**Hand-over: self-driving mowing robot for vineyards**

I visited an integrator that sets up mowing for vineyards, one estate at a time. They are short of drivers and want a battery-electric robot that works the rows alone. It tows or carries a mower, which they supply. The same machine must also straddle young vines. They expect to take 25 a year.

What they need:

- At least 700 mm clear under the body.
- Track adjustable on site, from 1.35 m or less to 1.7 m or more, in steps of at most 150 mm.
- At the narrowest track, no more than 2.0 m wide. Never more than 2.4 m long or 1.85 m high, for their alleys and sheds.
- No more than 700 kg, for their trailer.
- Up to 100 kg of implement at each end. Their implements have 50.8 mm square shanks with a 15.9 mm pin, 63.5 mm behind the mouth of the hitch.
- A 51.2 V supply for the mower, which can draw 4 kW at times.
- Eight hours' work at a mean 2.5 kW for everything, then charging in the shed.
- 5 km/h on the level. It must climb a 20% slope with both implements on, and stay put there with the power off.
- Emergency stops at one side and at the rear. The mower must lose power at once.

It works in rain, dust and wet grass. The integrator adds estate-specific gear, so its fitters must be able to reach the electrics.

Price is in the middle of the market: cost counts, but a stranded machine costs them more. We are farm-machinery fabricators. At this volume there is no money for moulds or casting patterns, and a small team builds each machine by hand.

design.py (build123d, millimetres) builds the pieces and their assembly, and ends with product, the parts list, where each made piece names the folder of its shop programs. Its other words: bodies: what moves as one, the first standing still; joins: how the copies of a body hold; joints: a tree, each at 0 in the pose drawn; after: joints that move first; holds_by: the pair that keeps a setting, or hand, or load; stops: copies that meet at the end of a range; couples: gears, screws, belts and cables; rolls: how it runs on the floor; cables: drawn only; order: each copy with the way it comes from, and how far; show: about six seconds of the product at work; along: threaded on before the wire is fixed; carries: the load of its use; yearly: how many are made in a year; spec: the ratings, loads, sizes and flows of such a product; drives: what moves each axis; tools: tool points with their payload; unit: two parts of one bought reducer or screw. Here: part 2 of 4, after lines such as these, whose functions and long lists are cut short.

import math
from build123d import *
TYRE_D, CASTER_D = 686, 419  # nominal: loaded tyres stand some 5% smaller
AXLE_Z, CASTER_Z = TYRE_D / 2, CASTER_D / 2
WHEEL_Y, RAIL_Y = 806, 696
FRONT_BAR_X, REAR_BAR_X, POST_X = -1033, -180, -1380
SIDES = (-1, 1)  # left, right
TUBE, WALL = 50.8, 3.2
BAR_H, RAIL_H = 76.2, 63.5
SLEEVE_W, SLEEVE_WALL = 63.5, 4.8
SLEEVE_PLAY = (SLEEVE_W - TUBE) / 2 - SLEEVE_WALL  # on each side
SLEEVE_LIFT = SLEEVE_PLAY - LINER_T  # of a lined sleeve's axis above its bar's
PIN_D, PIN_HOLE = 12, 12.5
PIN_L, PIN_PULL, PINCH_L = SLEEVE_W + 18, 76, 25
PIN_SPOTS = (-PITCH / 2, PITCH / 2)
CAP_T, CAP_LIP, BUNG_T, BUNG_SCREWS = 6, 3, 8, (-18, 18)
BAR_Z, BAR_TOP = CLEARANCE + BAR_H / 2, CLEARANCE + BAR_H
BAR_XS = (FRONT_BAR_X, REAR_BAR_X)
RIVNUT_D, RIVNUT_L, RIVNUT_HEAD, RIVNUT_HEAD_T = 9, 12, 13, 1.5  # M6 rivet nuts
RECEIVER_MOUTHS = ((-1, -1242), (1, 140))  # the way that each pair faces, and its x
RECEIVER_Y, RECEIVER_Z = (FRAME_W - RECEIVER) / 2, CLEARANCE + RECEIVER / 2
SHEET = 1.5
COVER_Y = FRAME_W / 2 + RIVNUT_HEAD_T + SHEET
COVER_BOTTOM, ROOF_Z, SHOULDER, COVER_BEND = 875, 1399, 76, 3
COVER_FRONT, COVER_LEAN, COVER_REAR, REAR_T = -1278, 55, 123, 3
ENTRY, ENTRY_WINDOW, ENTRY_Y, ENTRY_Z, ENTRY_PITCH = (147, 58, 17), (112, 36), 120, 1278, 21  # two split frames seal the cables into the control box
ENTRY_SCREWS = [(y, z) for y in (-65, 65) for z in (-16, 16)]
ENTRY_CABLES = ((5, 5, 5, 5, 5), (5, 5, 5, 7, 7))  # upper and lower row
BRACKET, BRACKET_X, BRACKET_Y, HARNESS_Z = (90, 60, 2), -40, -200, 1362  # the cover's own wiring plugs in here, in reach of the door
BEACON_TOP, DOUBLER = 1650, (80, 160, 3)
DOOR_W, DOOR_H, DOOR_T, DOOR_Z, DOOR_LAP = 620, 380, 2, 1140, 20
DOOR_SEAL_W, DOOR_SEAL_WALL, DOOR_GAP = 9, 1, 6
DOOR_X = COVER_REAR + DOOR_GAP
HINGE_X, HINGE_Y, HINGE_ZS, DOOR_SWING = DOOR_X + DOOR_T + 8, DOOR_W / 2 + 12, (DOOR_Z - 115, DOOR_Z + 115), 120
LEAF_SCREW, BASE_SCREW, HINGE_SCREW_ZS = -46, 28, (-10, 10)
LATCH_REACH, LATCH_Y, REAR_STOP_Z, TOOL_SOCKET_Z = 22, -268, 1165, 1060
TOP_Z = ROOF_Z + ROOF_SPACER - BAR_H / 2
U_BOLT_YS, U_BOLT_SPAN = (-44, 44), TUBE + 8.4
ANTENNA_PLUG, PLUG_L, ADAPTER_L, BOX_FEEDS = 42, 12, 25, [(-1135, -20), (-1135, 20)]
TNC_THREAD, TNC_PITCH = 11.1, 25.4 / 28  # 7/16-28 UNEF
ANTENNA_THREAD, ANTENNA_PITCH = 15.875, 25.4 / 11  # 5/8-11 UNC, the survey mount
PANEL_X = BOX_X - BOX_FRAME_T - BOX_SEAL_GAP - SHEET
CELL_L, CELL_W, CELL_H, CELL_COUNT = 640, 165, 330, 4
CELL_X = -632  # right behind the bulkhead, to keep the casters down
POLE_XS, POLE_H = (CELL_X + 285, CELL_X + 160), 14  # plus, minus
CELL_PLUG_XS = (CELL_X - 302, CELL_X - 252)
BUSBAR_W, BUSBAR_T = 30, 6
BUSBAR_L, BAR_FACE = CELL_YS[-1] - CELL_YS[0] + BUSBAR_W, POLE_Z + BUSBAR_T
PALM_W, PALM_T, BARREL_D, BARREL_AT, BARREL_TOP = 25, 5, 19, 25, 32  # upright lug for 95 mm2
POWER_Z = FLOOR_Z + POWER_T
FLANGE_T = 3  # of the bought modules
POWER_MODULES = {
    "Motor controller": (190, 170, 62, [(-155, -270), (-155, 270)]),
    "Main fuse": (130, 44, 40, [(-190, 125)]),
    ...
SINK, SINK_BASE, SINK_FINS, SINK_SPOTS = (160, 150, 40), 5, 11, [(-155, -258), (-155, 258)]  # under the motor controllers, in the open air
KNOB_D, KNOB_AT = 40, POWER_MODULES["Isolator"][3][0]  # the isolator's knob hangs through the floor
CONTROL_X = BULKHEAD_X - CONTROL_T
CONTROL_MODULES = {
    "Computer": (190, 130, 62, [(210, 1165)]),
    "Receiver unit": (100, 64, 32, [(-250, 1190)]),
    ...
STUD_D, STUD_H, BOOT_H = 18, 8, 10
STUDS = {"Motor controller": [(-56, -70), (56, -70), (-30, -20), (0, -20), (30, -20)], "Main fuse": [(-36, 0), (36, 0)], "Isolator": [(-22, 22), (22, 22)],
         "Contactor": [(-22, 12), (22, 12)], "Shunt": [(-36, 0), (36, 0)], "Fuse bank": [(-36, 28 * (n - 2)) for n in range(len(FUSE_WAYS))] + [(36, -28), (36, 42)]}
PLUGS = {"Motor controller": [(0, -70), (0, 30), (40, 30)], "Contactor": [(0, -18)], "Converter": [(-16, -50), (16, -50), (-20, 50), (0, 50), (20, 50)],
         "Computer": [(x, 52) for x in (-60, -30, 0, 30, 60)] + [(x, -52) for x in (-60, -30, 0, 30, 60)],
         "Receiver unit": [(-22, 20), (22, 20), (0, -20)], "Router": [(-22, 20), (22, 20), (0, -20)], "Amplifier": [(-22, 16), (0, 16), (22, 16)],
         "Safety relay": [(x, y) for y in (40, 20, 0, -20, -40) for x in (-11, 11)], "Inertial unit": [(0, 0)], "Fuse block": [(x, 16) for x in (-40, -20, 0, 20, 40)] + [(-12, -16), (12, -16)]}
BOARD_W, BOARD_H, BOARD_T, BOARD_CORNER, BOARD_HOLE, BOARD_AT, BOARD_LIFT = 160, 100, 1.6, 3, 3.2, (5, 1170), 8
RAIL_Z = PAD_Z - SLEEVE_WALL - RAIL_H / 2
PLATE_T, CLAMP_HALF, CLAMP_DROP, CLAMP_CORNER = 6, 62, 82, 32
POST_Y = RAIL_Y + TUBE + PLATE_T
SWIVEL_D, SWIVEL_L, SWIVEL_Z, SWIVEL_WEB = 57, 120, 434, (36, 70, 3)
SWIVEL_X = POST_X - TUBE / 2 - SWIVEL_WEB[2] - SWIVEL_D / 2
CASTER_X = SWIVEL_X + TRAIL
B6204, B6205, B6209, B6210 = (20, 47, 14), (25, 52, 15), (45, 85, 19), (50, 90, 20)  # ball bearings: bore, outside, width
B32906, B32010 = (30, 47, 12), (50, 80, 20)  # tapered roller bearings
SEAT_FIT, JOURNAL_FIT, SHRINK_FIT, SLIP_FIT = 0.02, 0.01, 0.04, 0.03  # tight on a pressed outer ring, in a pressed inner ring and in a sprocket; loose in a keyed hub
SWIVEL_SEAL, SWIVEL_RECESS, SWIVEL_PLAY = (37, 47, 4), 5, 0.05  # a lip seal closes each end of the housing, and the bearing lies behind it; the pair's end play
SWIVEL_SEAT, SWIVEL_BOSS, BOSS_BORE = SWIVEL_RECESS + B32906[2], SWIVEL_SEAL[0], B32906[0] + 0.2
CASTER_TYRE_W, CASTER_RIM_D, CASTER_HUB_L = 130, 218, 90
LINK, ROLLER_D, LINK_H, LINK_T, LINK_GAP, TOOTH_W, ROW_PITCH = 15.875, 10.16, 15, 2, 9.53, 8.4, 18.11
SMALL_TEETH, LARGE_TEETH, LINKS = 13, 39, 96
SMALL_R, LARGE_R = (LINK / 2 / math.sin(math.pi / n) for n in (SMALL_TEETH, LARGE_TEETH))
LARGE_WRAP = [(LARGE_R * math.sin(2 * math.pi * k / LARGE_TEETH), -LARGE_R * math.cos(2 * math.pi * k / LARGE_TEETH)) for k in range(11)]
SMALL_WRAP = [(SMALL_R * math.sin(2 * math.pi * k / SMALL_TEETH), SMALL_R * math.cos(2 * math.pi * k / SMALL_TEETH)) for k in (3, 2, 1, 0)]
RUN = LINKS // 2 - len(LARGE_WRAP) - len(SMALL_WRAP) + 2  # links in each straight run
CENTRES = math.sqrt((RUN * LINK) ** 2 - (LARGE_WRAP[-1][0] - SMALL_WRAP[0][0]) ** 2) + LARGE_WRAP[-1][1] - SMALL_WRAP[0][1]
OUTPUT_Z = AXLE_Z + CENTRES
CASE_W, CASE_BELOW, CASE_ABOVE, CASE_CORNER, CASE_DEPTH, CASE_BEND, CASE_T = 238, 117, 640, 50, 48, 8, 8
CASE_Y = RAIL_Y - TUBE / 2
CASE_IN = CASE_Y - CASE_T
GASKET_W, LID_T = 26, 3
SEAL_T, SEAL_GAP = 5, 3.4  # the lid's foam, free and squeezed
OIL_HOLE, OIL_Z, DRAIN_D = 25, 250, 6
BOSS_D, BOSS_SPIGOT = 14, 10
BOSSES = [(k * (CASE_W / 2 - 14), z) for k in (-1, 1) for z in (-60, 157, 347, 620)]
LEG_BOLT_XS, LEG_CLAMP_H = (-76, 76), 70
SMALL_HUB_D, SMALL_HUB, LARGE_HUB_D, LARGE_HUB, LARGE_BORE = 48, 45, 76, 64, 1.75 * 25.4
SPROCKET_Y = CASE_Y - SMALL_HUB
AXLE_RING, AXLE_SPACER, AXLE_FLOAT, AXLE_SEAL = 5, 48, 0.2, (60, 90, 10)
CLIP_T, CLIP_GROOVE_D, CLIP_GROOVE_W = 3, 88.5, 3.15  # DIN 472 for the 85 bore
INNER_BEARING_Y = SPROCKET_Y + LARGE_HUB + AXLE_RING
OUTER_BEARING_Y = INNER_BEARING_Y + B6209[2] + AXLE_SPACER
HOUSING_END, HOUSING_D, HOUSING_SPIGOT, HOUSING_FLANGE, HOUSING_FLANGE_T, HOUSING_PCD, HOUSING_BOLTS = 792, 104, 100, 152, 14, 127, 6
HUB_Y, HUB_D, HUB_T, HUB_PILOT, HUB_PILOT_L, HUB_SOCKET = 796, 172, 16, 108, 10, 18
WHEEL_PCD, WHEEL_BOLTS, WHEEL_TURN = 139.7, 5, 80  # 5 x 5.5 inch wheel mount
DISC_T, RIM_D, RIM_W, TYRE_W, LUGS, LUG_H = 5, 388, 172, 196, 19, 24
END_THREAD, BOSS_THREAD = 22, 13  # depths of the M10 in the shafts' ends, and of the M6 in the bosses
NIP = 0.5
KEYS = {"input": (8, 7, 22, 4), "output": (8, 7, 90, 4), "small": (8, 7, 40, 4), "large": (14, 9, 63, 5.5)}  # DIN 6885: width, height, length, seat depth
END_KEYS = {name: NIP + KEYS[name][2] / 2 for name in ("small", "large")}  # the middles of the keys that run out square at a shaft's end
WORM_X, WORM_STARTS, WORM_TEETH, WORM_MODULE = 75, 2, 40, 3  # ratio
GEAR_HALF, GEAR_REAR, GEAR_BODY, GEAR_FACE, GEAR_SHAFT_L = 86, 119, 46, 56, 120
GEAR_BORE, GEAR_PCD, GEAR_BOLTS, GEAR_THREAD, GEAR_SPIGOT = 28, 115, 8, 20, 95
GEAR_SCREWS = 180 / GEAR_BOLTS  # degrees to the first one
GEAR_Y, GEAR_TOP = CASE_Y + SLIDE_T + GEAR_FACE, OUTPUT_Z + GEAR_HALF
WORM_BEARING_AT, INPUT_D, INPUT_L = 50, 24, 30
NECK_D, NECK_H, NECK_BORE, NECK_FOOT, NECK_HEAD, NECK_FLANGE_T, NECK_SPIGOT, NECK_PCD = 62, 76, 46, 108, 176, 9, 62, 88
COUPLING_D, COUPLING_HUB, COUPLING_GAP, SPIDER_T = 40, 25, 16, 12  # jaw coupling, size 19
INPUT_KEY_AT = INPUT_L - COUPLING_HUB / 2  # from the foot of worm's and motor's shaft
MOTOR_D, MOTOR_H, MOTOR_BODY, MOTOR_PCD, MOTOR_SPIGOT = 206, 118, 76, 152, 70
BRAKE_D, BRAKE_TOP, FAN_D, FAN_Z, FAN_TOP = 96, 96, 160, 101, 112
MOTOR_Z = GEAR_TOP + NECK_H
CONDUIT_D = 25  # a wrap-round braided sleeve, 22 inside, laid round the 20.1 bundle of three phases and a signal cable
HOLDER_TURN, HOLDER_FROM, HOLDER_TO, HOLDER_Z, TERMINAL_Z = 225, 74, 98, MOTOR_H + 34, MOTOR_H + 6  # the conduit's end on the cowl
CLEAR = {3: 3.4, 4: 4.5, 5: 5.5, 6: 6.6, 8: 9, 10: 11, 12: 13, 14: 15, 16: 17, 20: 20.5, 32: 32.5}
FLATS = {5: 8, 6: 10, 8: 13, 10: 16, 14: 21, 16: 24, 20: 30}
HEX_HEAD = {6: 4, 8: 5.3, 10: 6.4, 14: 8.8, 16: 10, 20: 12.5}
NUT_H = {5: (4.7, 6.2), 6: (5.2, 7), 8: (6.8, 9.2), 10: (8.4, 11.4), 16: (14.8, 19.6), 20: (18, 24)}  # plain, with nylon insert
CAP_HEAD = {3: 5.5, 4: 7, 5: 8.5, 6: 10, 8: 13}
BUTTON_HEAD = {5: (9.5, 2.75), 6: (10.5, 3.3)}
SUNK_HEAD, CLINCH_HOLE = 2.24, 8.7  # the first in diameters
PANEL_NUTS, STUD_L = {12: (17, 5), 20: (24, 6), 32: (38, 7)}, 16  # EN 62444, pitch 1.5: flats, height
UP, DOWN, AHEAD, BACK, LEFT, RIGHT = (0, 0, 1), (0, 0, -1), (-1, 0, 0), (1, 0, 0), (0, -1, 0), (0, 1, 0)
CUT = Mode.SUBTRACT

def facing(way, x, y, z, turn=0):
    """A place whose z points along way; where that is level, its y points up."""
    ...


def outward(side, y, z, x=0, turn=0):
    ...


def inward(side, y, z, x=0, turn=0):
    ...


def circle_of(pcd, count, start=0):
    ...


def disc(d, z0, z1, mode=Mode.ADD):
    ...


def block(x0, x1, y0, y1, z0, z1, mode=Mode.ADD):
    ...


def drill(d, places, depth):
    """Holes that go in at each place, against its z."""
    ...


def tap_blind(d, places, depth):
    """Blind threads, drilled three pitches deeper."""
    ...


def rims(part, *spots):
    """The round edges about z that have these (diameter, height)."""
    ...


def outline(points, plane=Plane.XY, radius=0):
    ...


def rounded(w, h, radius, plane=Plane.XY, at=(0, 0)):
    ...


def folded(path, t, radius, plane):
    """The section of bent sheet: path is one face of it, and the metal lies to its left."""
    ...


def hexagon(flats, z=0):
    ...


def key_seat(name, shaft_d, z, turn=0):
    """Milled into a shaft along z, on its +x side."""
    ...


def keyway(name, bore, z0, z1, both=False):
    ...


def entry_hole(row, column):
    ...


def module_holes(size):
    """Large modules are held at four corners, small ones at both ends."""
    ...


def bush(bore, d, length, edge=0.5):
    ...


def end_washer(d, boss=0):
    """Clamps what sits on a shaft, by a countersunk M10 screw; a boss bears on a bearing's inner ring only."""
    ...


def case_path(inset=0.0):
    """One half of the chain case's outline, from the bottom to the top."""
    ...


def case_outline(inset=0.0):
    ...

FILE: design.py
def make_rear_band():
    """One half of the chain case's rim."""
    with BuildPart() as band:
        extrude(folded(case_path(), PLATE_T, CASE_BEND, Plane.XY), CASE_DEPTH / 2, both=True)
    return band.part


def make_front_band():
    """The other half, with a drain, and a hole through which the chain is oiled and its slack is felt"""
    with BuildPart() as band:
        add(make_rear_band())
        drill(OIL_HOLE, [facing(BACK, CASE_W / 2, OIL_Z, 0)], PLATE_T)
        drill(DRAIN_D, [facing(LEFT, 3 * DRAIN_D, -CASE_BELOW, 0)], PLATE_T)
    return band.part


def make_case_boss():
    """Plug-welded into the plate; the lid's screw stops on it, so the gasket keeps its squeeze"""
    top = CASE_DEPTH + SEAL_GAP
    with BuildPart() as boss:
        disc(BOSS_D, 0, top)
        disc(BOSS_SPIGOT, 1 - CASE_T, 0)
        chamfer(rims(boss, (BOSS_D, top), (BOSS_SPIGOT, 1 - CASE_T)), 0.5)
        tap_blind(6, [Pos(0, 0, top)], BOSS_THREAD)
    return boss.part


def make_case_gasket():
    with BuildPart() as gasket:
        extrude(case_outline(), SEAL_T)
        extrude(case_outline(GASKET_W), SEAL_T, mode=CUT)
        drill(BOSS_D + 0.5, [Pos(*at, SEAL_T) for at in BOSSES], SEAL_T)
    return gasket.part


def make_case_lid():
    with BuildPart() as lid:
        extrude(case_outline(), LID_T)
        drill(CLEAR[6], [Pos(*at, LID_T) for at in BOSSES], LID_T)
    return lid.part


def make_leg_clamp():
    with BuildPart() as clamp:
        extrude(rounded(CASE_W, LEG_CLAMP_H, 5), PLATE_T)
        drill(CLEAR[16], [Pos(x, 0, PLATE_T) for x in LEG_BOLT_XS], PLATE_T)
    return clamp.part


def make_bearing_housing():
    """z = 0 lies on the case plate. The outer rings are a push fit (H7); a circlip locates the inner bearing, and the outer one floats"""
    near, far, seat, end = B6209[1], B6210[1], INNER_BEARING_Y - CASE_Y, HOUSING_END - CASE_Y
    with BuildPart() as housing:
        disc(HOUSING_SPIGOT, -CASE_T, 0)
        disc(HOUSING_FLANGE, 0, HOUSING_FLANGE_T)
        disc(HOUSING_D, HOUSING_FLANGE_T, end)
        disc(near - 8, -CASE_T, end, CUT)
        disc(near, -CASE_T, seat + B6209[2], CUT)
        disc(CLIP_GROOVE_D, seat - CLIP_GROOVE_W, seat, CUT)
        disc(far, OUTER_BEARING_Y - AXLE_FLOAT - CASE_Y, end, CUT)
        chamfer(rims(housing, (HOUSING_SPIGOT, -CASE_T), (near, -CASE_T), (far, end), (HOUSING_D, end), (HOUSING_FLANGE, 0), (HOUSING_FLANGE, HOUSING_FLANGE_T)), 1)
        drill(10, [Pos(*at, HOUSING_FLANGE_T) for at in circle_of(HOUSING_PCD, HOUSING_BOLTS)], HOUSING_FLANGE_T)
    return housing.part


def make_axle():
    """z = 0 is the large sprocket's inner face. It is stepped, so that each ring is pressed over its own seat only"""
    sprocket, near, far = LARGE_BORE + SHRINK_FIT, B6209[0] + JOURNAL_FIT, B6210[0] + JOURNAL_FIT
    inner, outer, hub = INNER_BEARING_Y - SPROCKET_Y, OUTER_BEARING_Y - SPROCKET_Y, HUB_Y - SPROCKET_Y
    relief, step, shoulder = B6210[0] - 0.2, inner + B6209[2] + 2, outer + B6210[2]
    spigot, end = B6209[0] - 0.1, hub + HUB_SOCKET - 1
    with BuildPart() as axle:
        steps = [(0, NIP), (sprocket, NIP), (sprocket, LARGE_HUB), (near, inner), (near, step), (relief, step + 5), (relief, outer - 2), (far, outer), (far, shoulder),
                 (AXLE_SEAL[0], shoulder), (AXLE_SEAL[0], hub), (spigot, hub), (spigot, end), (0, end)]
        revolve(outline([(across / 2, z) for across, z in steps], Plane.XZ))
        chamfer(rims(axle, (sprocket, NIP), (AXLE_SEAL[0], shoulder), (spigot, end)), 1)
        tap_blind(10, [facing(DOWN, 0, 0, NIP)], END_THREAD)
        for turn in (0, 180):
            key_seat("large", LARGE_BORE, END_KEYS["large"], turn)
    return axle.part


def make_hub():
    top = HUB_T + HUB_PILOT_L
    with BuildPart() as hub:
        disc(HUB_D, 0, HUB_T)
        disc(HUB_PILOT, HUB_T, top)
        disc(B6209[0], 0, HUB_SOCKET, CUT)
        chamfer(rims(hub, (HUB_D, 0), (HUB_D, HUB_T), (HUB_PILOT, top), (B6209[0], 0)), 1)
        drill(14, [Pos(*at, HUB_T) for at in circle_of(WHEEL_PCD, WHEEL_BOLTS)], HUB_T)
    return hub.part


def make_axle_ring():
    return bush(B6209[0] + 0.2, 56, AXLE_RING)


def make_axle_spacer():
    """It also backs the outer bearing's inner ring while the axle is pressed in"""
    return bush(B6210[0] + 0.2, 57, AXLE_SPACER)


def make_axle_washer():
    return end_washer(60)


def make_shaft_washer():
    return end_washer(44)


def make_output_shaft():
    """z = 0 is the small sprocket's inner face. It has no shoulder: the sprocket's hub bears on the gearbox's hollow shaft"""
    tight, loose, end = GEAR_BORE + SHRINK_FIT, GEAR_BORE - SLIP_FIT, SMALL_HUB + GEAR_SHAFT_L - NIP
    with BuildPart() as shaft:
        steps = [(0, NIP), (tight, NIP), (tight, SMALL_HUB - 2), (loose, SMALL_HUB), (loose, end), (0, end)]
        revolve(outline([(across / 2, z) for across, z in steps], Plane.XZ))
        chamfer(rims(shaft, (tight, NIP), (loose, end)), 0.8)
        tap_blind(10, [facing(DOWN, 0, 0, NIP), Pos(0, 0, end)], END_THREAD)
        for turn in (0, 180):
            key_seat("small", GEAR_BORE, END_KEYS["small"], turn)
        key_seat("output", GEAR_BORE, SMALL_HUB + GEAR_SHAFT_L / 2)
    return shaft.part


def make_motor_neck():
    """Centres the motor on the worm; holes in its head let a driver reach the screws in its foot."""
    under = NECK_H - NECK_FLANGE_T
    with BuildPart() as neck:
        disc(NECK_SPIGOT - 0.04, -3, 0)
        disc(NECK_FOOT, 0, NECK_FLANGE_T)
        disc(NECK_D, NECK_FLANGE_T, under)
        disc(NECK_HEAD, under, NECK_H)
        disc(NECK_BORE, -3, NECK_H, CUT)
        disc(MOTOR_SPIGOT + 0.04, NECK_H - 4, NECK_H, CUT)
        chamfer(rims(neck, (NECK_SPIGOT - 0.04, -3), (NECK_BORE, -3), (NECK_FOOT, 0), (NECK_HEAD, NECK_H), (MOTOR_SPIGOT + 0.04, NECK_H)), 0.6)
        drill(CLEAR[8], [Pos(*at, NECK_H) for at in circle_of(NECK_PCD, 4, 45)], NECK_H)
        drill(14, [Pos(*at, NECK_H) for at in circle_of(NECK_PCD, 4, 45)], NECK_FLANGE_T)
        drill(CLEAR[8], [Pos(*at, NECK_H) for at in circle_of(MOTOR_PCD, 4, 45)], NECK_FLANGE_T)
    return neck.part


# ---------------------------------------------------------------- Bought: fasteners, bearings, seals and keys

def make_hex_bolt(d, length, flats=None, head=None):
    flats, head = flats or FLATS[d], head or HEX_HEAD[d]
    with BuildPart() as bolt:
        extrude(hexagon(flats), head)
        revolve(outline([(flats / 2, head), (flats, head - flats * 0.3), (flats, head)], Plane.XZ), mode=CUT)
        disc(d, -length, 0)
        chamfer(rims(bolt, (d, -length)), 0.6)
    return bolt.part


def make_cap_screw(d, length):
    with BuildPart() as screw:
        disc(CAP_HEAD[d], 0, d)
        disc(d, -length, 0)
        extrude(hexagon(0.8 * d, d / 2), d / 2, mode=CUT)
    return screw.part


def make_button_screw(d, length):
    head, height = BUTTON_HEAD[d]
    with BuildPart() as screw:
        disc(head, 0, height)
        fillet(rims(screw, (head, height)), 0.85 * height)
        disc(d, -length, 0)
        extrude(hexagon(0.6 * d, height / 3), height, mode=CUT)
    return screw.part


def make_sunk_screw(d, length):
    with BuildPart() as screw:
        revolve(outline([(0, 0), (0, -length), (d / 2, -length), (d / 2, d * (1 - SUNK_HEAD) / 2), (d * SUNK_HEAD / 2, 0)], Plane.XZ))
        extrude(hexagon(0.6 * d), -0.44 * d, mode=CUT)
    return screw.part


def make_set_screw(d, length):
    with BuildPart() as screw:
        disc(d, -length, 0)
        chamfer(rims(screw, (d, -length)), 0.6)
        extrude(hexagon(d / 2), -d / 2, mode=CUT)
    return screw.part


def make_nut(d):
    with BuildPart() as nut:
        extrude(hexagon(FLATS[d]), NUT_H[d][0])
        disc(0.88 * FLATS[d], *NUT_H[d])
        disc(d, 0, NUT_H[d][1], CUT)
    return nut.part


def make_plain_nut(d, flats, height):
    with BuildPart() as nut:
        extrude(hexagon(flats), height)
        disc(d, 0, height, CUT)
    return nut.part


def make_rivet_nut():
    """The bulb that setting raises behind the wall is left out"""
    with BuildPart() as nut:
        disc(RIVNUT_HEAD, 0, RIVNUT_HEAD_T)
        disc(RIVNUT_D, -RIVNUT_L, 0)
        disc(6, -RIVNUT_L, 0, CUT)
        disc(7, -RIVNUT_L / 2, RIVNUT_HEAD_T, CUT)
    return nut.part


def make_clinch_nut():
    with BuildPart() as nut:
        disc(11, 0, 4)
        disc(CLINCH_HOLE, -0.9, 0)
        disc(6, -0.9, 4, CUT)
    return nut.part


def make_ring(bore, d, width, z=0):
    with BuildPart() as ring:
        disc(d, z, z + width)
        disc(bore, z, z + width, CUT)
    return ring.part


def make_inner_ring(size):
    return make_ring(size[0], size[0] + 0.318 * (size[1] - size[0]), size[2])


def make_outer_ring(size):
    """With its balls or rollers and its seals, drawn as one ring"""
    bore, d, width = size
    with BuildPart() as ring:
        disc(d, 0, width)
        disc(bore + 0.318 * (d - bore) + 0.2, 0, width, CUT)
        for z in (0, width - 0.3):
            disc(d - 0.3 * (d - bore), z, z + 0.3, CUT)
    return ring.part


def make_circlip():
    """As it lies in its groove."""
    with BuildPart() as clip:
        disc(CLIP_GROOVE_D, 0, CLIP_T)
        with Locations((1.5, 0)):
            disc(CLIP_GROOVE_D - 11, 0, CLIP_T, CUT)
        block(0, CLIP_GROOVE_D, -8, 8, 0, CLIP_T, CUT)
        with PolarLocations(CLIP_GROOVE_D / 2 - 5, 2, -16, 64):
            disc(8, 0, CLIP_T)
            disc(3.5, 0, CLIP_T, CUT)
    return clip.part


def make_lip_seal(bore, d, width, t=2):
    """Its open side is at z = 0."""
    r, outer = bore / 2, d / 2
    with BuildPart() as seal:
        revolve(outline([(outer, 0), (outer, width), (r + t / 2, width), (r - 0.3, width / 3), (r + 1.25 * t, width / 3), (r + 1.5 * t, width - t), (outer - t, width - t), (outer - t, 0)], Plane.XZ))
    return seal.part


def make_key(name):
    w, h, length, _ = KEYS[name]
    with BuildPart() as key:
        with BuildSketch():
            SlotOverall(length, w)
            if name in END_KEYS:
                Rectangle(length / 2, w, align=(Align.MAX, Align.CENTER))
        extrude(amount=h)
    return key.part


def make_u_bolt():
    """Its legs point up, and its bridge lies under z = 0."""
    with BuildPart() as bolt:
        with BuildLine(Plane.XZ) as path:
            FilletPolyline((-U_BOLT_SPAN / 2, BAR_H + 20), (-U_BOLT_SPAN / 2, -4), (U_BOLT_SPAN / 2, -4), (U_BOLT_SPAN / 2, BAR_H + 20), radius=9)
        with BuildSketch(Plane.XY.offset(BAR_H + 20)), Locations((-U_BOLT_SPAN / 2, 0)):
            Circle(4)
        sweep(path=path.line)
    return bolt.part


def make_ring_pin():
    """Its pull ring hangs from the head."""
    with BuildPart() as pin:
        disc(PIN_D, -PIN_L, 0)
        chamfer(rims(pin, (PIN_D, -PIN_L)), 2)
        disc(18, 0, 16)
        chamfer(rims(pin, (18, 16)), 1.5)
        block(PIN_D / 2 - 3, PIN_D / 2, -1.6, 1.6, 3 - PIN_L, 4 - SLEEVE_W, CUT)
        with Locations(Pos(0, -19, 26) * Rot(0, 90, 0)):
            Torus(23, 2.5)
    return pin.part


def make_pin_spring():
    """The bowed leaf in the pin's tip, which catches behind the sleeve."""
    floor = PIN_D / 2 - 3
    bow = [(floor, 3 - PIN_L), (floor, 7 - PIN_L), (PIN_D / 2 + 0.4, -SLEEVE_W - 1.2), (floor + 1, 2 - SLEEVE_W)]
    with BuildPart() as leaf:
        extrude(outline(bow + [(x + 0.6, z) for x, z in bow[::-1]], Plane.XZ), 1.5, both=True)
    return leaf.part


def make_tube_cap(h):
    """A plastic plug; its ribs are a millimetre oversize, and are drawn as they lie in the tube"""
    w, h = TUBE - 2 * WALL, h - 2 * WALL
    with BuildPart() as cap:
        extrude(rounded(TUBE, h + 2 * WALL, 2 * WALL - 2), CAP_T)
        fillet(cap.edges().group_by(Axis.Z)[-1], 2)
        extrude(rounded(w - 4, h - 4, 2), -12)
        for z in (-3, -7, -11):
            extrude(rounded(w + 0.06, h + 0.06, WALL, Plane.XY.offset(z)), -1)
        extrude(rounded(w - 8, h - 8, 1), -12, mode=CUT)
    return cap.part


def make_grommet(t):
    """Its tapered lip snaps through a wall of this thickness."""
    r = CLEAR[20] / 2
    with BuildPart() as grommet:
        revolve(outline([(7, 2), (13.5, 2), (13.5, 0), (r, 0), (r, -t), (r + 0.8, -t), (r + 0.8, -t - 1.5), (r - 0.5, -t - 4), (7, -t - 4)], Plane.XZ))
    return grommet.part


def make_oil_plug():
    """Its tapered lip snaps through the chain case's rim."""
    r = OIL_HOLE / 2
    with BuildPart() as plug:
        revolve(outline([(0, 2), (r + 3, 2), (r + 3, 0), (r, 0), (r, -PLATE_T), (r + 0.8, -PLATE_T), (r + 0.8, -PLATE_T - 1), (r - 0.5, -PLATE_T - 3),
                         (r - 3, -PLATE_T - 3), (r - 3, 0), (0, 0)], Plane.XZ))
    return plug.part


def make_door_seal():
    """A hollow D section, 8 high when free, and drawn as the shut door flattens it: 45 N a metre, and 45 N on the latch. Its joint is at the bottom"""
    x, y, h = (DOOR_W - DOOR_LAP) / 2, (DOOR_H - DOOR_LAP) / 2, DOOR_GAP + 0.25
    with BuildPart() as seal:
        with BuildLine() as path:
            FilletPolyline((0.5, -y), (x, -y), (x, y), (-x, y), (-x, -y), (-0.5, -y), radius=DOOR_LAP)
        with BuildSketch(Plane.YZ.offset(0.5)), Locations((-y, h / 2)):
            Rectangle(DOOR_SEAL_W, h)
            fillet(vertices().group_by(Axis.Y)[-1], 3)
            RectangleRounded(DOOR_SEAL_W - 2 * DOOR_SEAL_WALL, h - 2 * DOOR_SEAL_WALL, 2, mode=CUT)
        sweep(path=path.line)
    return seal.part


def make_entry_frame():
    """Split, so that leads go in with their plugs on; a rubber insert grips each"""
    w, h, t = ENTRY
    with BuildPart() as frame:
        extrude(rounded(w, h, 6), t)
        drill(CLEAR[5], [Pos(*at, t) for at in ENTRY_SCREWS], t)
        for row, cables in enumerate(ENTRY_CABLES):
            for column, d in enumerate(cables):
                drill(d + 0.2, [Pos(*entry_hole(row, column), t)], t)
    return frame.part


# ---------------------------------------------------------------- Bought: wheels

def mirrored(half):
    """A section (r, z) from its half above z = 0."""
    return half + [(r, -z) for r, z in half[::-1] if z]


def carcass(half, radii):
    """A tyre's section: its half from bead to crown, with a radius at each corner after the first two."""
    with BuildSketch(Plane.XZ) as sketch:
        Polygon(*mirrored(half), align=None)
        for (r, z), radius in zip(half[2:], radii):
            for corner in {(r, z), (r, -z)}:
                fillet(sketch.vertices().sort_by_distance(corner)[0], radius)
    return sketch.sketch


def make_drive_tyre():
    """7-14 R1: its lugs meet in a V."""
    r, w, rim, seat, bead = TYRE_D / 2, TYRE_W / 2, RIM_D / 2, 177.8, RIM_W / 2 - 9
    base = r - LUG_H
    with BuildPart() as lug:
        extrude(outline([(-79, -12), (-53, -14), (-13, 42), (9, 78), (15, w + 2), (-15, w + 2), (-18, 82), (-36, 52)], Plane.YZ.offset(base - 70)), LUG_H + 72)
        extrude(outline([(base - 26, -w / 4), (r + 1, -w / 4), (r + 1, 0.22 * w), (r - 8, 0.6 * w), (r - 22, 0.92 * w), (r - 34, w), (r - 66, w), (base - 62, w - 9), (base - 36, 0.6 * w)], Plane.XZ), 90, both=True, mode=Mode.INTERSECT)
        Cylinder(r, TYRE_W + 4, rotation=(0, 0, 180), mode=Mode.INTERSECT)
    with BuildPart() as tyre:
        revolve(carcass([(seat, bead), (rim - 4, bead), (rim + 40, w + 2), (base - 22, w - 8), (base + 4, 0)], (60, 40, 170)))
        with PolarLocations(0, LUGS):
            add(lug.part)
        with PolarLocations(0, LUGS, 180 / LUGS):
            add(mirror(lug.part, Plane.XY, mode=Mode.PRIVATE))
        revolve(outline(mirrored([(seat - 2, bead - 12), (rim, bead - 12), (rim + 42, w - 14), (base - 52, w - 22), (base - 30, w - 42), (base - 14, 0)]), Plane.XZ), mode=CUT)
    return tyre.part


def make_drive_rim():
    """W6 x 14 with a drop centre and a dished disc, z outward."""
    r, w, seat, face = RIM_D / 2, RIM_W / 2, 177.8, HUB_Y + HUB_T - WHEEL_Y
    hoop = [(r, w - 2), (r - 4, w - 9), (seat, w - 9), (seat, 48), (156, 38), (156, 0)]
    under = [(r - 2, w), (seat + 4, w - 4), (seat - 4, w - 7), (seat - 4, 51), (152, 41), (152, 0)]
    with BuildPart() as rim:
        revolve(outline(mirrored(hoop) + mirrored(under)[::-1], Plane.XZ))
        dish = [(HUB_PILOT / 2 + 0.1, face), (92, face), (108, face + 12), (134, face + 12), (146, face + 2), (153, face + 2), (153, face + 26), (147, face + 26),
                (147, face + 8), (136, face + 12 + DISC_T), (106, face + 12 + DISC_T), (90, face + DISC_T), (HUB_PILOT / 2 + 0.1, face + DISC_T)]
        revolve(outline(dish, Plane.XZ))
        drill(CLEAR[14], [Pos(*at, face + DISC_T) for at in circle_of(WHEEL_PCD, WHEEL_BOLTS)], DISC_T)
        drill(12, [Pos(*at, face + 20) for at in circle_of(244, 4, 36)], 10)
        with Locations(Rot(0, 0, -97) * Pos(164, 0, 45) * Rot(0, -25, 0)):
            disc(11, 0, 28)  # valve
    return rim.part


def make_caster_tyre():
    """16.5 inch, ribbed, with notched shoulders."""
    r, w, rim, seat, bead = CASTER_D / 2, CASTER_TYRE_W / 2, CASTER_RIM_D / 2, 101, 42
    with BuildPart() as tyre:
        revolve(carcass([(seat, bead), (rim - 2, bead), (rim + 32, w + 4), (r - 22, w - 7), (r, 13)], (44, 40, 48)))
        revolve(outline(mirrored([(seat - 2, bead - 9), (rim, bead - 9), (rim + 34, w - 9), (r - 44, w - 17), (r - 22, w - 36), (r - 13, 0)]), Plane.XZ), mode=CUT)
        for z, depth in ((-30, 15), (-10, 7), (10, 7), (30, 15)):
            revolve(outline([(r - depth, z - 2), (r + 1, z - 3), (r + 1, z + 3), (r - depth, z + 2)], Plane.XZ), mode=CUT)
        with PolarLocations(r - 25, 40), Locations(*[Pos(0, 0, k * (w - 14)) * Rot(0, -k * 50, 0) for k in (-1, 1)]):
            Box(7, 5, 20, mode=CUT)
    return tyre.part


def make_caster_rim():
    """Two pressed halves on a hub tube."""
    r, seat, hub = CASTER_RIM_D / 2, 101, CASTER_HUB_L / 2
    with BuildPart() as rim:
        revolve(outline(mirrored([(20, 0), (20, hub), (27, hub), (27, 14), (36, 4), (62, 4), (86, 22), (seat - 3, 28), (seat - 3, 42), (seat + 2, 46), (r - 1, 48),
                                  (r, 44), (r - 2, 42), (seat, 42), (seat, 26), (88, 19), (64, 0)])[:-1] + [(20, -hub)], Plane.XZ))
        for z in (-hub, hub - B6204[2]):
            disc(B6204[1] - SEAT_FIT, z, z + B6204[2], CUT)
        with Locations(Rot(0, 0, -75) * Pos(76, 0, 13) * Rot(0, -37, 0)):
            disc(10, 0, 22)  # valve
    return rim.part


# ---------------------------------------------------------------- Bought: chain drive, worm gearbox and motor

def sprocket(teeth, radius, first, bore, hub_d, hub_l, key):
    with BuildPart() as wheel:
        with BuildSketch(Plane.XY, Plane.XY.offset(ROW_PITCH)):
            Circle(LINK * (0.6 + 1 / math.tan(math.pi / teeth)) / 2 - 0.5)
            with PolarLocations(radius, teeth, first):
                Circle(ROLLER_D / 2 + 0.05, mode=CUT)
                Polygon((-2.2, -4.6), (6, -8.5), (6, 8.5), (-2.2, 4.6), align=None, mode=CUT)
        extrude(amount=TOOTH_W)
        disc(max(hub_d, 2 * radius - LINK_H - 6), TOOTH_W, ROW_PITCH)
        disc(hub_d, ROW_PITCH, hub_l)
        disc(bore, 0, hub_l, CUT)
        chamfer(rims(wheel, (bore, hub_l)), 0.8)
        keyway(key, bore, 0, hub_l, both=True)
    return wheel.part


def make_small_sprocket():
    return sprocket(SMALL_TEETH, SMALL_R, 90, GEAR_BORE, SMALL_HUB_D, SMALL_HUB, "small")


def make_large_sprocket():
    return sprocket(LARGE_TEETH, LARGE_R, -90, LARGE_BORE, LARGE_HUB_D, LARGE_HUB, "large")


def make_chain():
    """Drawn taut"""
    low, high = Vector(LARGE_WRAP[-1]), Vector(SMALL_WRAP[0]) + Vector(0, CENTRES)
    half = [*map(Vector, LARGE_WRAP), *(low + (high - low) * (k / RUN) for k in range(1, RUN)), *(Vector(x, y + CENTRES) for x, y in SMALL_WRAP)]
    pins = half + [Vector(-p.X, p.Y) for p in half[-2:0:-1]]
    links = [Location((a + b) / 2, math.degrees(math.atan2((b - a).Y, (b - a).X))) for a, b in zip(pins, pins[1:] + pins[:1])]
    near, far = (ROW_PITCH - LINK_GAP) / 2, (ROW_PITCH + LINK_GAP) / 2
    with BuildPart() as chain:
        for layer, height, middles, t in ((0, LINK_H, (near - LINK_T / 2, far + LINK_T / 2), LINK_T), (1, LINK_H - 2, (far + 1.5 * LINK_T,), LINK_T), (1, LINK_H - 2, (0,), 2 * (near - LINK_T))):
            with BuildSketch(*[Plane.XY.offset(z) for z in sorted({k * z for z in middles for k in (-1, 1)})]), Locations(*links[layer::2]):
                SlotCenterToCenter(LINK, height)
            extrude(amount=t / 2, both=True)
        with Locations(*pins):
            disc(ROLLER_D, -far, far)
    return chain.part


def make_coupling():
    """One of two hubs, with three jaws; a key drives it, and a set screw keeps it on its shaft."""
    top = COUPLING_HUB + (COUPLING_GAP + SPIDER_T) / 2
    with BuildPart() as hub:
        disc(COUPLING_D, 0, COUPLING_HUB)
        with BuildSketch(Plane.XY.offset(COUPLING_HUB)):
            with PolarLocations(0, 3, 30):
                Polygon((0, 0), *circle_of(2 * COUPLING_D, 12, -15)[:2], align=None)
            Circle(COUPLING_D / 2, mode=Mode.INTERSECT)
        extrude(amount=top - COUPLING_HUB)
        disc(INPUT_D + SLIP_FIT, 0, top, CUT)
        chamfer(rims(hub, (INPUT_D + SLIP_FIT, 0)), 0.8)
        keyway("input", INPUT_D, 0, top)
        drill(6, [facing(AHEAD, -COUPLING_D / 2, 0, COUPLING_HUB / 2)], COUPLING_D / 2)
    return hub.part


def make_coupling_spider():
    """Takes 0.2 of offset between motor and worm; pips on its legs keep it midway between the hubs."""
    with BuildPart() as spider:
        with BuildSketch():
            with PolarLocations(0, 6):
                Polygon((0, 0), *circle_of(2 * COUPLING_D, 12, -15)[:2], align=None)
            Circle(INPUT_D / 2 - 0.5)
            Circle(COUPLING_D / 2, mode=Mode.INTERSECT)
            Circle(INPUT_D / 2 - 3, mode=CUT)
        extrude(amount=SPIDER_T / 2, both=True)
        with PolarLocations(COUPLING_D / 2 - 3, 6):
            disc(4, -COUPLING_GAP / 2, COUPLING_GAP / 2)
    return spider.part


def make_gearbox_housing():
    """About the output axis z; the worm stands along y at x = WORM_X."""
    h, w = GEAR_HALF, GEAR_BODY - 1
    with BuildPart() as housing:
        extrude(rounded(h + GEAR_REAR, 2 * h, 6, at=((GEAR_REAR - h) / 2, 0)), w, both=True)
        for k in (-1, 1):
            extrude(rounded(h + GEAR_REAR - 20, 2 * h - 30, 8, Plane.XY.offset(k * w), ((GEAR_REAR - h) / 2, -3)), -k * 16, mode=CUT)
        with PolarLocations(0, 4, 45):
            block(h - 20, h + 16, -2.5, 2.5, 3 - w, w - 3)  # ribs
        drill(11, [facing(way, x, way[1] * h, z) for way, xs in ((LEFT, (-60, 60)), (RIGHT, (-60,))) for x in xs for z in (-36, 36)], 12)  # foot holes
        extrude(hexagon(17).moved(facing(BACK, GEAR_REAR, h - 10, 0)), 9)  # oil filler
        for z in (-24, -8, 8, 24):
            block(-h, 6 - h, 20 - h, h - 20, z - 5, z + 5, CUT)
            block(GEAR_REAR - 6, GEAR_REAR, 20 - h, h - 20, z - 5, z + 5, CUT)
        disc(146, -GEAR_BODY, GEAR_BODY)
        with Locations(facing(RIGHT, WORM_X, 0, 0)):
            disc(72, 4 - h, h - 4)
            disc(B6205[1], 8 - h, h, CUT)
            disc(NECK_SPIGOT, h - 4, h, CUT)
            drill(8, [Pos(*at, h) for at in circle_of(NECK_PCD, 4, 45)], 15)
        disc(132, -GEAR_BODY, GEAR_BODY, CUT)
    return housing.part


def make_gearbox_cover():
    """z = 0 is its mounting face."""
    face = GEAR_BODY - GEAR_FACE
    with BuildPart() as cover:
        disc(142, face, 0)
        disc(132, face - 18, face)
        disc(GEAR_SPIGOT, 0, 3)
        disc(72, face - 18, 3, CUT)
        disc(B32010[1], face - 18, face - 18 + B32010[2], CUT)
        drill(8, [Pos(*at) for at in circle_of(GEAR_PCD, GEAR_BOLTS, GEAR_SCREWS)], GEAR_THREAD)
        with PolarLocations(GEAR_PCD / 2 + 2, GEAR_BOLTS):
            block(-8, 7, -11, 11, -4, 0, CUT)
    return cover.part

def make_worm():
    """Right-handed, along z."""
    m, r = WORM_MODULE, WORM_X - WORM_MODULE * WORM_TEETH / 2
    pitch, flank = math.pi * m, math.tan(math.radians(20))
    lead = WORM_STARTS * pitch
    with BuildPart() as groove:
        gap = lambda radius: pitch / 4 + 0.35 + (radius - r) * flank
        root, tip = r - 1.2 * m, r + m + 0.5
        sweep(outline([(root, -gap(root)), (tip, -gap(tip)), (tip, gap(tip)), (root, gap(root))], Plane.XZ), Helix(lead, lead, r, mode=Mode.PRIVATE), is_frenet=True)
    with BuildPart() as worm:
        disc(2 * (r + m), -28, 28)
        for k in range(-5, 4):
            with Locations((0, 0, k * pitch)):
                add(groove.part, mode=CUT)
        disc(2 * r - 2.4 * m - 0.4, -WORM_BEARING_AT, WORM_BEARING_AT)
        for k in (-1, 1):
            disc(31, *sorted((k * (WORM_BEARING_AT - 6), k * WORM_BEARING_AT)))
        disc(B6205[0] - 0.04, -WORM_BEARING_AT - B6205[2], -WORM_BEARING_AT)
        disc(B6205[0] - 0.04, WORM_BEARING_AT, GEAR_HALF)
        disc(INPUT_D, GEAR_HALF, GEAR_HALF + INPUT_L)
        chamfer(rims(worm, (INPUT_D, GEAR_HALF + INPUT_L)), 0.8)
        key_seat("input", INPUT_D, GEAR_HALF + INPUT_KEY_AT)
    return worm.part


def make_worm_wheel():
    """Bronze, cast on its hollow shaft."""
    m, r, width = WORM_MODULE, WORM_MODULE * WORM_TEETH / 2, 26
    twist = math.degrees(width / r * WORM_STARTS * m / (2 * WORM_X - 2 * r))
    flank = [(r - 1.2 * m, 2.9), (r, 2.1), (r + m, 0.8)]  # radius, half thickness
    with BuildPart() as wheel:
        for k in (-1, 0, 1):
            with BuildSketch(Plane.XY.offset(k * width / 2).rotated((0, 0, k * twist / 2))):
                tooth = [(x, -y) for x, y in flank] + flank[::-1]
                Polygon(*[Vector(p).rotate(Axis.Z, 360 * n / WORM_TEETH) for n in range(WORM_TEETH) for p in tooth], align=None)
        loft(ruled=True)
        disc(96, -width / 2, width / 2, CUT)
    return wheel.part


def make_hollow_shaft():
    inner = GEAR_BODY - 18
    with BuildPart() as shaft:
        disc(B32010[0] - 0.04, -GEAR_SHAFT_L / 2, GEAR_SHAFT_L / 2)
        disc(58, -inner, inner)
        disc(96, -11, 11)
        disc(GEAR_BORE, -GEAR_SHAFT_L / 2, GEAR_SHAFT_L / 2, CUT)
        keyway("output", GEAR_BORE, -GEAR_SHAFT_L / 2, GEAR_SHAFT_L / 2)
    return shaft.part


def make_motor_case():
    """z = 0 is its mounting face."""
    with BuildPart() as case:
        disc(MOTOR_D, 0, MOTOR_BODY)
        fillet(rims(case, (MOTOR_D, 0)), 8)
        disc(MOTOR_SPIGOT, -3, 0)
        disc(MOTOR_D - 16, 16, MOTOR_BODY - 8, CUT)
        disc(64, MOTOR_BODY - B6205[2], MOTOR_BODY)
        disc(30, -3, MOTOR_BODY, CUT)
        for z in (1, MOTOR_BODY - B6205[2]):
            disc(B6205[1], z, z + B6205[2], CUT)
        drill(8, [facing(DOWN, *at, 0) for at in circle_of(MOTOR_PCD, 4, 45)], 14)
    return case.part


def make_motor_cowl():
    """With the terminal block and the conduit's holder. The fan drives air out of the slots at its rim."""
    with BuildPart() as cowl:
        disc(MOTOR_D, MOTOR_BODY, MOTOR_H)
        fillet(rims(cowl, (MOTOR_D, MOTOR_H)), 20)
        with BuildPart(mode=CUT) as room:
            disc(MOTOR_D - 6, MOTOR_BODY, MOTOR_H - 3)
            fillet(rims(room, (MOTOR_D - 6, MOTOR_H - 3)), 17)
        with PolarLocations(MOTOR_D / 2, 44):
            block(-26, 1, -3, 3, MOTOR_H - 22, MOTOR_H, CUT)
        with PolarLocations(0, 13, HOLDER_TURN + 72, 234):
            block(38, 68, -3.5, 3.5, MOTOR_H - 3, MOTOR_H, CUT)
        with Locations(Rot(0, 0, HOLDER_TURN)):
            block(2, 26, -34, 34, MOTOR_H, TERMINAL_Z)
            block(HOLDER_FROM, HOLDER_FROM + 10, -9, 9, MOTOR_H - 3, HOLDER_Z)
            with Locations(facing(BACK, 0, 0, HOLDER_Z)):
                disc(CONDUIT_D + 7, HOLDER_FROM, HOLDER_TO)
    return cowl.part


def make_motor_stator():
    with BuildPart() as stator:
        disc(MOTOR_D - 16, 24, 56)
        disc(MOTOR_D - 36, 24, 56, CUT)
        with PolarLocations(0, 12):
            block(61, MOTOR_D / 2 - 14, -7, 7, 24, 56)
            block(66, MOTOR_D / 2 - 21, -15, 15, 18, 62)
    return stator.part


def make_motor_rotor():
    """With its magnets and the brake's disc."""
    with BuildPart() as rotor:
        disc(INPUT_D, -INPUT_L, 0)
        disc(B6205[0] - 0.04, 0, FAN_TOP)
        disc(31, 1 + B6205[2], MOTOR_BODY - B6205[2])
        disc(120, 24, 56)
        disc(BRAKE_D - 16, MOTOR_BODY + 0.3, MOTOR_BODY + 6)
        with PolarLocations(38, 6):
            disc(24, 24, 56, CUT)
        chamfer(rims(rotor, (INPUT_D, -INPUT_L)), 0.8)
        key_seat("input", INPUT_D, -INPUT_KEY_AT)
    return rotor.part


def make_motor_brake():
    """Armature and coil in a closed pot; springs close it."""
    with BuildPart() as brake:
        disc(BRAKE_D, MOTOR_BODY, BRAKE_TOP)
        disc(BRAKE_D - 12, MOTOR_BODY, MOTOR_BODY + 6.3, CUT)
        disc(B6205[0] + 1, MOTOR_BODY, BRAKE_TOP, CUT)
    return brake.part


def make_motor_fan():
    """Its blades are radial, so it cools in both directions."""
    with BuildPart() as fan:
        disc(FAN_D, FAN_Z, FAN_Z + 2)
        disc(40, FAN_Z, FAN_TOP)
        with PolarLocations(0, 9):
            block(30, FAN_D / 2 - 1, -1, 1, FAN_Z, FAN_TOP)
        disc(B6205[0] - 0.04, FAN_Z, FAN_TOP, CUT)
    return fan.part


# ---------------------------------------------------------------- Bought: door gear and fittings
# A fitting has its panel at z = 0 and its stud below; the flat seal that it comes with is left out

def make_hinge_base():
    """About the pin; its lug stops the door."""
    stop = math.radians(DOOR_SWING - 90)
    with BuildPart() as base:
        block(COVER_REAR - HINGE_X, -2, 8, BASE_SCREW + 10, -32, 32)
        extrude(outline([(-2, 8), *[(r * math.cos(stop), r * math.sin(stop)) for r in (8.5, 17)], (-2, 20)]), 32, both=True)
        for k in (-1, 1):
            disc(14, *sorted((k * 20.2, k * 32)))
            block(-7, 7, 0, 9, k * 20.2, k * 32)
        disc(6, -21, 21)
        drill(5, [facing(AHEAD, COVER_REAR - HINGE_X, BASE_SCREW, z) for z in HINGE_SCREW_ZS], 8.5)
    return base.part


def make_hinge_leaf():
    with BuildPart() as leaf:
        block(DOOR_X + DOOR_T - HINGE_X, 0, LEAF_SCREW - 10, -3, -20, 20)
        disc(14, -20, 20)
        disc(6.1, -20, 20, CUT)
        drill(5, [facing(AHEAD, DOOR_X + DOOR_T - HINGE_X, LEAF_SCREW, z) for z in HINGE_SCREW_ZS], 7)
    return leaf.part


def make_latch_body():
    with BuildPart() as body:
        disc(28, 0, 5)
        disc(20, -STUD_L, 0)
        disc(12.1, -STUD_L, 5, CUT)
    return body.part


def make_latch_cam():
    """Wing with its keyhole, and spindle with a square for the tongue"""
    with BuildPart() as cam:
        disc(12, -STUD_L - 0.2, 5.1)
        block(-4, 4, -4, 4, 0.4 - LATCH_REACH, -STUD_L)
        disc(22, 5.1, 10)
        extrude(rounded(8, 48, 3, Plane.XY.offset(10)), 16)
        disc(16, 10, 26)
        block(-1.2, 1.2, -4.5, 4.5, 18, 26, CUT)
        disc(5, -LATCH_REACH, 10 - LATCH_REACH, CUT)
    return cam.part


def make_latch_tongue():
    """Its 12 degree ramps draw the door onto its seal, for 0.6 N m on the wing."""
    grip = COVER_REAR - REAR_T - DOOR_X - DOOR_T
    with BuildPart() as tongue:
        block(-38, 10, -9, 9, -LATCH_REACH, -STUD_L - 0.2)
        extrude(outline(mirrored([(-LATCH_REACH, 16), (grip - 3, 16), (grip, 2)]), Plane((-38, 0, 0), UP, AHEAD)), -13)
        extrude(outline([(-38, grip - 3), (-30, grip), (-38, grip)], Plane.XZ), 16, both=True, mode=CUT)
        block(-4.05, 4.05, -4.05, 4.05, -LATCH_REACH, 0, CUT)
    return tongue.part


def make_stop_box():
    with BuildPart() as box:
        extrude(rounded(70, 70, 7), 44)
        fillet(box.edges().group_by(Axis.Z)[-1], 3)
        disc(20, -STUD_L, 0)
    return box.part


def make_stop_button():
    with BuildPart() as button:
        disc(26, 44, 58)
        disc(42, 58, 72)
        fillet(rims(button, (42, 72)), 8)
    return button.part


def make_speaker():
    with BuildPart() as speaker:
        disc(96, 0, 14)
        fillet(rims(speaker, (96, 14)), 5)
        for d in (72, 52, 32):
            revolve(outline([(d / 2, 11), (d / 2 + 4, 11), (d / 2 + 4, 14), (d / 2, 14)], Plane.XZ), mode=CUT)
        disc(32, -STUD_L, 0)
    return speaker.part


def make_gland():
    """Holds the motor's conduit. The four leads pass its seal unbroken, and are drawn up to it"""
    with BuildPart() as gland:
        disc(58, 0, 4)
        extrude(hexagon(42, 4), 10)
        disc(38, 14, 32)
        fillet(rims(gland, (38, 32)), 4)
        disc(32, -STUD_L, 0)
    return gland.part


def make_socket(thread, d, height):
    """With a capped mouth."""
    with BuildPart() as socket:
        disc(d, 0, 4)
        disc(d - 8, 4, height)
        fillet(rims(socket, (d - 8, height)), 3)
        block(-6, 6, d / 2 - 8, d / 2 + 12, 0, height - 4)
        disc(thread, -STUD_L, 0)
    return socket.part


def make_panel_plug(thread):
    """A sealed connector that takes a plug at each end"""
    with BuildPart() as plug:
        extrude(hexagon(PANEL_NUTS[thread][0]), 4)
        disc(thread - 1, 4, STUD_L)
        disc(thread, -STUD_L, 0)
    return plug.part


def tnc_plug(d, length):
    """z = 0 is the foot of the antenna onto whose socket it screws."""
    with BuildPart() as plug:
        disc(15, 3, 16)
        disc(d, -length, 3)
        disc(TNC_THREAD, 7, 16, CUT)
        chamfer(rims(plug, (d, -length)), 1)
    return plug.part


def make_antenna_plug():
    return tnc_plug(10, PLUG_L)


def make_antenna_adapter():
    """Leads the rear antenna's socket down through the roof, where it is plugged from the door"""
    return tnc_plug(14, ADAPTER_L)


def make_toggle():
    with BuildPart() as switch:
        disc(18, 0, 5)
        extrude(rounded(7, 26, 3, Plane.XY.offset(5)), 12)
        disc(12, -STUD_L, 0)
    return switch.part


def make_key_switch():
    with BuildPart() as switch:
        disc(26, 0, 6)
        chamfer(rims(switch, (26, 6)), 2)
        block(-1.2, 1.2, -6, 6, 2, 6, CUT)
        disc(20, -STUD_L, 0)
    return switch.part


def make_beacon_base():
    lens = BEACON_TOP - ROOF_Z - 72
    with BuildPart() as base:
        revolve(outline([(0, -STUD_L), (10, -STUD_L), (10, 0), (30, 0), (30, 8), (17, 16), (17, 62), (12, 68), (12, lens - 46), (20, lens - 32), (50, lens - 24), (59, lens - 14), (59, lens), (0, lens)], Plane.XZ))
        with Locations(facing(BACK, 0, 0, 90)):
            disc(9, 0, 26)
            block(-2.5, 2.5, -14, 14, 24, 38)  # wing screw
    return base.part


def make_beacon_lens():
    top = BEACON_TOP - ROOF_Z
    with BuildPart() as lens:
        disc(116, top - 72, top)
        fillet(rims(lens, (116, top)), 50)
        with BuildPart(mode=CUT) as room:
            disc(110, top - 72, top - 3)
            fillet(rims(room, (110, top - 3)), 47)
    return lens.part


def make_beacon_lamp():
    return make_ring(20, 56, 40, BEACON_TOP - ROOF_Z - 72)


def make_whip():
    with BuildPart() as whip:
        revolve(outline([(0, -STUD_L), (6, -STUD_L), (6, 0), (13, 0), (11, 18), (4, 40), (1.8, 60), (1.8, 240), (0, 240)], Plane.XZ))
    return whip.part


def make_antenna():
    with BuildPart() as antenna:
        with BuildSketch(Plane.XZ):
            with BuildLine():
                skirt = Polyline((0, 66), (0, 0), (19, 0), (19, 12), (36, 18), (52, 34), (70, 39), (70, 44))
                RadiusArc(skirt @ 1, (56, 55), -30)
                TangentArc((0, 66), (56, 55), tangent=(1, 0))
            make_face()
        revolve()
        disc(ANTENNA_THREAD, 0, 22, CUT)
        with Locations((ANTENNA_PLUG, 0)):
            disc(TNC_THREAD, 8, 32)  # TNC socket
    return antenna.part


def make_camera():
    """Looks along -x."""
    with BuildPart() as camera:
        extrude(rounded(46, 60, 6), 30)
        fillet(camera.edges().group_by(Axis.Z)[-1], 3)
        with Locations(facing(AHEAD, -23, 0, 15)):
            disc(22, 0, 8)
            disc(15, 5, 8, CUT)
        disc(12, -STUD_L, 0)
    return camera.part


# ---------------------------------------------------------------- Bought: battery and modules

def make_battery_module():
    with BuildPart() as module:
        extrude(rounded(CELL_L, CELL_W, 8), CELL_H)
        fillet(module.edges().group_by(Axis.Z)[-1], 4)
        for x in POLE_XS:
            with Locations((x - CELL_X, 0, CELL_H)):
                disc(26, 0, POLE_H)
                disc(8, 0, POLE_H, CUT)
        for x in CELL_PLUG_XS:
            block(x - CELL_X - 7, x - CELL_X + 7, -6, 6, CELL_H, CELL_H + STUD_H)
        for x in (-80, 20):
            block(x - 12, x + 12, -50, 50, CELL_H - 22, CELL_H, CUT)  # hand grips
    return module.part


def make_module(size, screw, fins, studs, plugs, knob):
    """A sealed module on a flange, with cooling fins, power studs and signal plugs on its face, and perhaps a knob below."""
    w, d, h = size[:3]
    with BuildPart() as module:
        extrude(rounded(w, d, 4), FLANGE_T)
        extrude(rounded(w - 28, d, 4), h)
        for k in range(fins):
            x = (k - (fins - 1) / 2) * (w - 44) / fins
            block(x - 3, x + 3, 30 - d / 2, d / 2 - 30, h - 12, h, CUT)
        for at in studs:
            with Locations(at):
                disc(STUD_D, h, h + STUD_H)
        if knob:
            disc(KNOB_D, -18, 0)
            block(2 - KNOB_D / 2, KNOB_D / 2 - 2, -5, 5, -40, 0)
            drill(8, [facing(RIGHT, 0, 5, -30)], 10)  # for a padlock
        for x, y in plugs:
            block(x - 7, x + 7, y - 6, y + 6, h, h + STUD_H)
        drill(CLEAR[screw], [Pos(*at, FLANGE_T) for at in module_holes(size)], FLANGE_T)
    return module.part


def make_heat_sink():
    """Its fins run along the way of travel."""
    w, d, h = SINK
    with BuildPart() as sink:
        extrude(rounded(w, d, 3), SINK_BASE)
        with GridLocations(0, (d - 40) / (SINK_FINS - 1), 1, SINK_FINS):
            block(-w / 2, w / 2, -1.2, 1.2, SINK_BASE, h)
        drill(CLEAR[5], [Pos(*at, SINK_BASE) for at in module_holes(SINK)], SINK_BASE)
    return sink.part


def make_stud_boot():
    """Pushed over a stud and its lugs; z = 0 is the stud's tip."""
    with BuildPart() as boot:
        disc(STUD_D + 5, -STUD_H, BOOT_H)
        disc(STUD_D - 1, -STUD_H, 0, CUT)
        disc(16.4, 0, BOOT_H, CUT)
        chamfer(rims(boot, (STUD_D + 5, BOOT_H)), 2)
    return boot.part


def make_battery_lug():
    """Its barrel is crimped on the cable, and sleeved."""
    with BuildPart() as lug:
        extrude(rounded(PALM_W, BARREL_AT + PALM_W, 8, at=(0, BARREL_AT / 2)), PALM_T)
        with Locations((0, BARREL_AT)):
            disc(BARREL_D, PALM_T, BARREL_TOP)
        drill(10.5, [Pos(0, 0, PALM_T)], PALM_T)
    return lug.part


def make_busbar_cover():
    """Shrouds bar, bolts and poles; z = 0 is the bar's underside, where its barbs catch."""
    w, wall, top, hem = BUSBAR_W / 2, 1.5, BUSBAR_T + 22, 1 - POLE_H
    half = [(0, top + wall), (w + wall, top + wall), (w + wall, hem), (w, hem), (w, -3), (w - 0.6, 0), (w, 0), (w, BUSBAR_T), (w - 0.6, BUSBAR_T), (w, BUSBAR_T + 3), (w, top), (0, top)]
    with BuildPart() as cover:
        extrude(outline(half[1:-1] + [(-x, z) for x, z in half[-2:0:-1]], Plane.XZ), BUSBAR_L / 2 + 1, both=True)
        for k in (-1, 1):
            block(-w - wall, w + wall, k * (BUSBAR_L / 2 + 1), k * (BUSBAR_L / 2 + 1 + wall), hem, top + wall)
        drill(BARREL_D + 1, [Pos(0, BARREL_AT, top + wall)], wall)
    return cover.part


# ---------------------------------------------------------------- Assembly

def on_power_plate(name, k=0):
    x, y = POWER_MODULES[name][3][k]
    return Pos(x, y, POWER_Z) * Rot(0, 0, 180 if name == "Motor controller" and y < 0 else 0)


def on_control_plate(name):
    return facing(AHEAD, CONTROL_X, *CONTROL_MODULES[name][3][0])


def on_motor(side):
    return Pos(WORM_X, side * GEAR_Y, MOTOR_Z) * Rot(0, 0, 0 if side > 0 else -90)


def on_door(y, z, inside=False):
    return facing(AHEAD, DOOR_X, y, z) if inside else facing(BACK, DOOR_X + DOOR_T, y, z)


def on_panel(at, inside=False):
    return facing(BACK, PANEL_X + SHEET, *at) if inside else facing(AHEAD, PANEL_X, *at)


def on_wall(side, at, inside=False):
    return inward(side, COVER_Y - SHEET, at[1], at[0]) if inside else outward(side, COVER_Y, at[1], at[0])


def on_roof(at, inside=False):
    return facing(DOWN, *at, ROOF_Z - SHEET) if inside else Pos(*at, ROOF_Z)


def on_bracket(y, behind=False):
    return facing(AHEAD, BRACKET_X - BRACKET[2], y, HARNESS_Z) if behind else facing(BACK, BRACKET_X, y, HARNESS_Z)


def on_busbar(k, z):
    """Its +y points to the side where the cable leaves."""
    return Pos(POLE_XS[k], 0, z) * Rot(0, 0, 180 * k)


def gear_axis(side, y=GEAR_Y):
    return facing(LEFT, 0, side * y, OUTPUT_Z)


def worm_axis(side, z):
    return Pos(WORM_X, side * GEAR_Y, z)


def output_axis(side, y):
    """Its +x, where the gearbox's key lies, points back on both sides."""
    return outward(side, y, OUTPUT_Z, turn=0 if side < 0 else 180)


def tension_axis(side, z):
    return Pos(0, side * RAIL_Y, z)


def caster_axis(side, y):
    return facing(RIGHT, CASTER_X, side * POST_Y + y, CASTER_Z)


def swivel_axis(side, z):
    return Pos(SWIVEL_X, side * POST_Y, z)


BARS = [(FRONT_BAR_X, BAR_Z), (REAR_BAR_X, BAR_Z), (POST_X, TOP_Z)]
BOARD_PLACE = facing(AHEAD, CONTROL_X - BOARD_LIFT, *BOARD_AT)
STUD_TIPS = [(f"{name}-{k + 1}", on_power_plate(name, k) * Pos(*spot, size[2] + STUD_H)) for name, size in POWER_MODULES.items() for k in range(len(size[3])) for spot in STUDS.get(name, ())]

if __name__ == "__main__":
    def both(piece, place):
        return [place(s) * piece for s in SIDES]

    def at(piece, places):
        return [place * piece for place in places]

    def electric(modules, name, screw, fins=0):
        return make_module(modules[name], screw, fins, STUDS.get(name, ()), PLUGS.get(name, ()), name == "Isolator")

    receivers = [facing((way, 0, 0), x, s * RECEIVER_Y, RECEIVER_Z) for way, x in RECEIVER_MOUTHS for s in SIDES]
    bar_pinches = lambda s, gap: [Pos(x, s * (RAIL_Y + k), z + BAR_H / 2 + gap) for x, z in BARS for k in PIN_SPOTS]
    rail_pinches = lambda s, gap: [facing(DOWN, x + k, s * RAIL_Y, RAIL_Z - RAIL_H / 2 - gap) for x in BAR_XS for k in PIN_SPOTS]
    pinch_nuts = [place for s in SIDES for place in bar_pinches(s, SLEEVE_LIFT + SLEEVE_PLAY + SLEEVE_WALL) + rail_pinches(s, 2 * SLEEVE_PLAY + SLEEVE_WALL)]
    gear_screws = [inward(s, CASE_IN, OUTPUT_Z + z, x) for s in SIDES for x, z in circle_of(GEAR_PCD, GEAR_BOLTS, GEAR_SCREWS)]
    entry_screws = [(s * ENTRY_Y + u, ENTRY_Z + v) for s in SIDES for u, v in ENTRY_SCREWS]
    leg_nuts = [inward(s, CASE_IN, RAIL_Z, x, 30) for s in SIDES for x in LEG_BOLT_XS]
    hubs = [place for s in SIDES for place in (worm_axis(s, GEAR_TOP + INPUT_L - COUPLING_HUB), facing(DOWN, WORM_X, s * GEAR_Y, MOTOR_Z - INPUT_L + COUPLING_HUB))]
    swivel_bearings = [swivel_axis(s, SWIVEL_Z + z) for s in SIDES for z in (SWIVEL_RECESS, SWIVEL_L - SWIVEL_SEAT)]
    swivel_seals = [facing(way, SWIVEL_X, s * POST_Y, SWIVEL_Z + z) for s in SIDES for way, z in ((DOWN, SWIVEL_SEAL[2]), (UP, SWIVEL_L - SWIVEL_SEAL[2]))]
    caster_bearings = [caster_axis(s, y) for s in SIDES for y in (-CASTER_HUB_L / 2, CASTER_HUB_L / 2 - B6204[2])]
    gear_faces = [place for s in SIDES for place in (inward(s, GEAR_Y - GEAR_FACE, OUTPUT_Z), outward(s, GEAR_Y + GEAR_FACE, OUTPUT_Z))]
    shaft_ends = [place for s in SIDES for place in (inward(s, SPROCKET_Y, OUTPUT_Z), outward(s, GEAR_Y + GEAR_SHAFT_L / 2, OUTPUT_Z))]
    width_pins = [facing(AHEAD, x - SLEEVE_W / 2, s * (RAIL_Y + k), z) for s in SIDES for x, z in BARS for k in PIN_SPOTS]
    rail_pins = [outward(s, RAIL_Y + SLEEVE_W / 2, RAIL_Z, x + k) for s in SIDES for x in BAR_XS for k in PIN_SPOTS]
    ring_pin, sunk_screw, m6_nut, m8_nut, m10_nut = make_ring_pin(), make_sunk_screw(10, 25), make_nut(6), make_nut(8), make_nut(10)
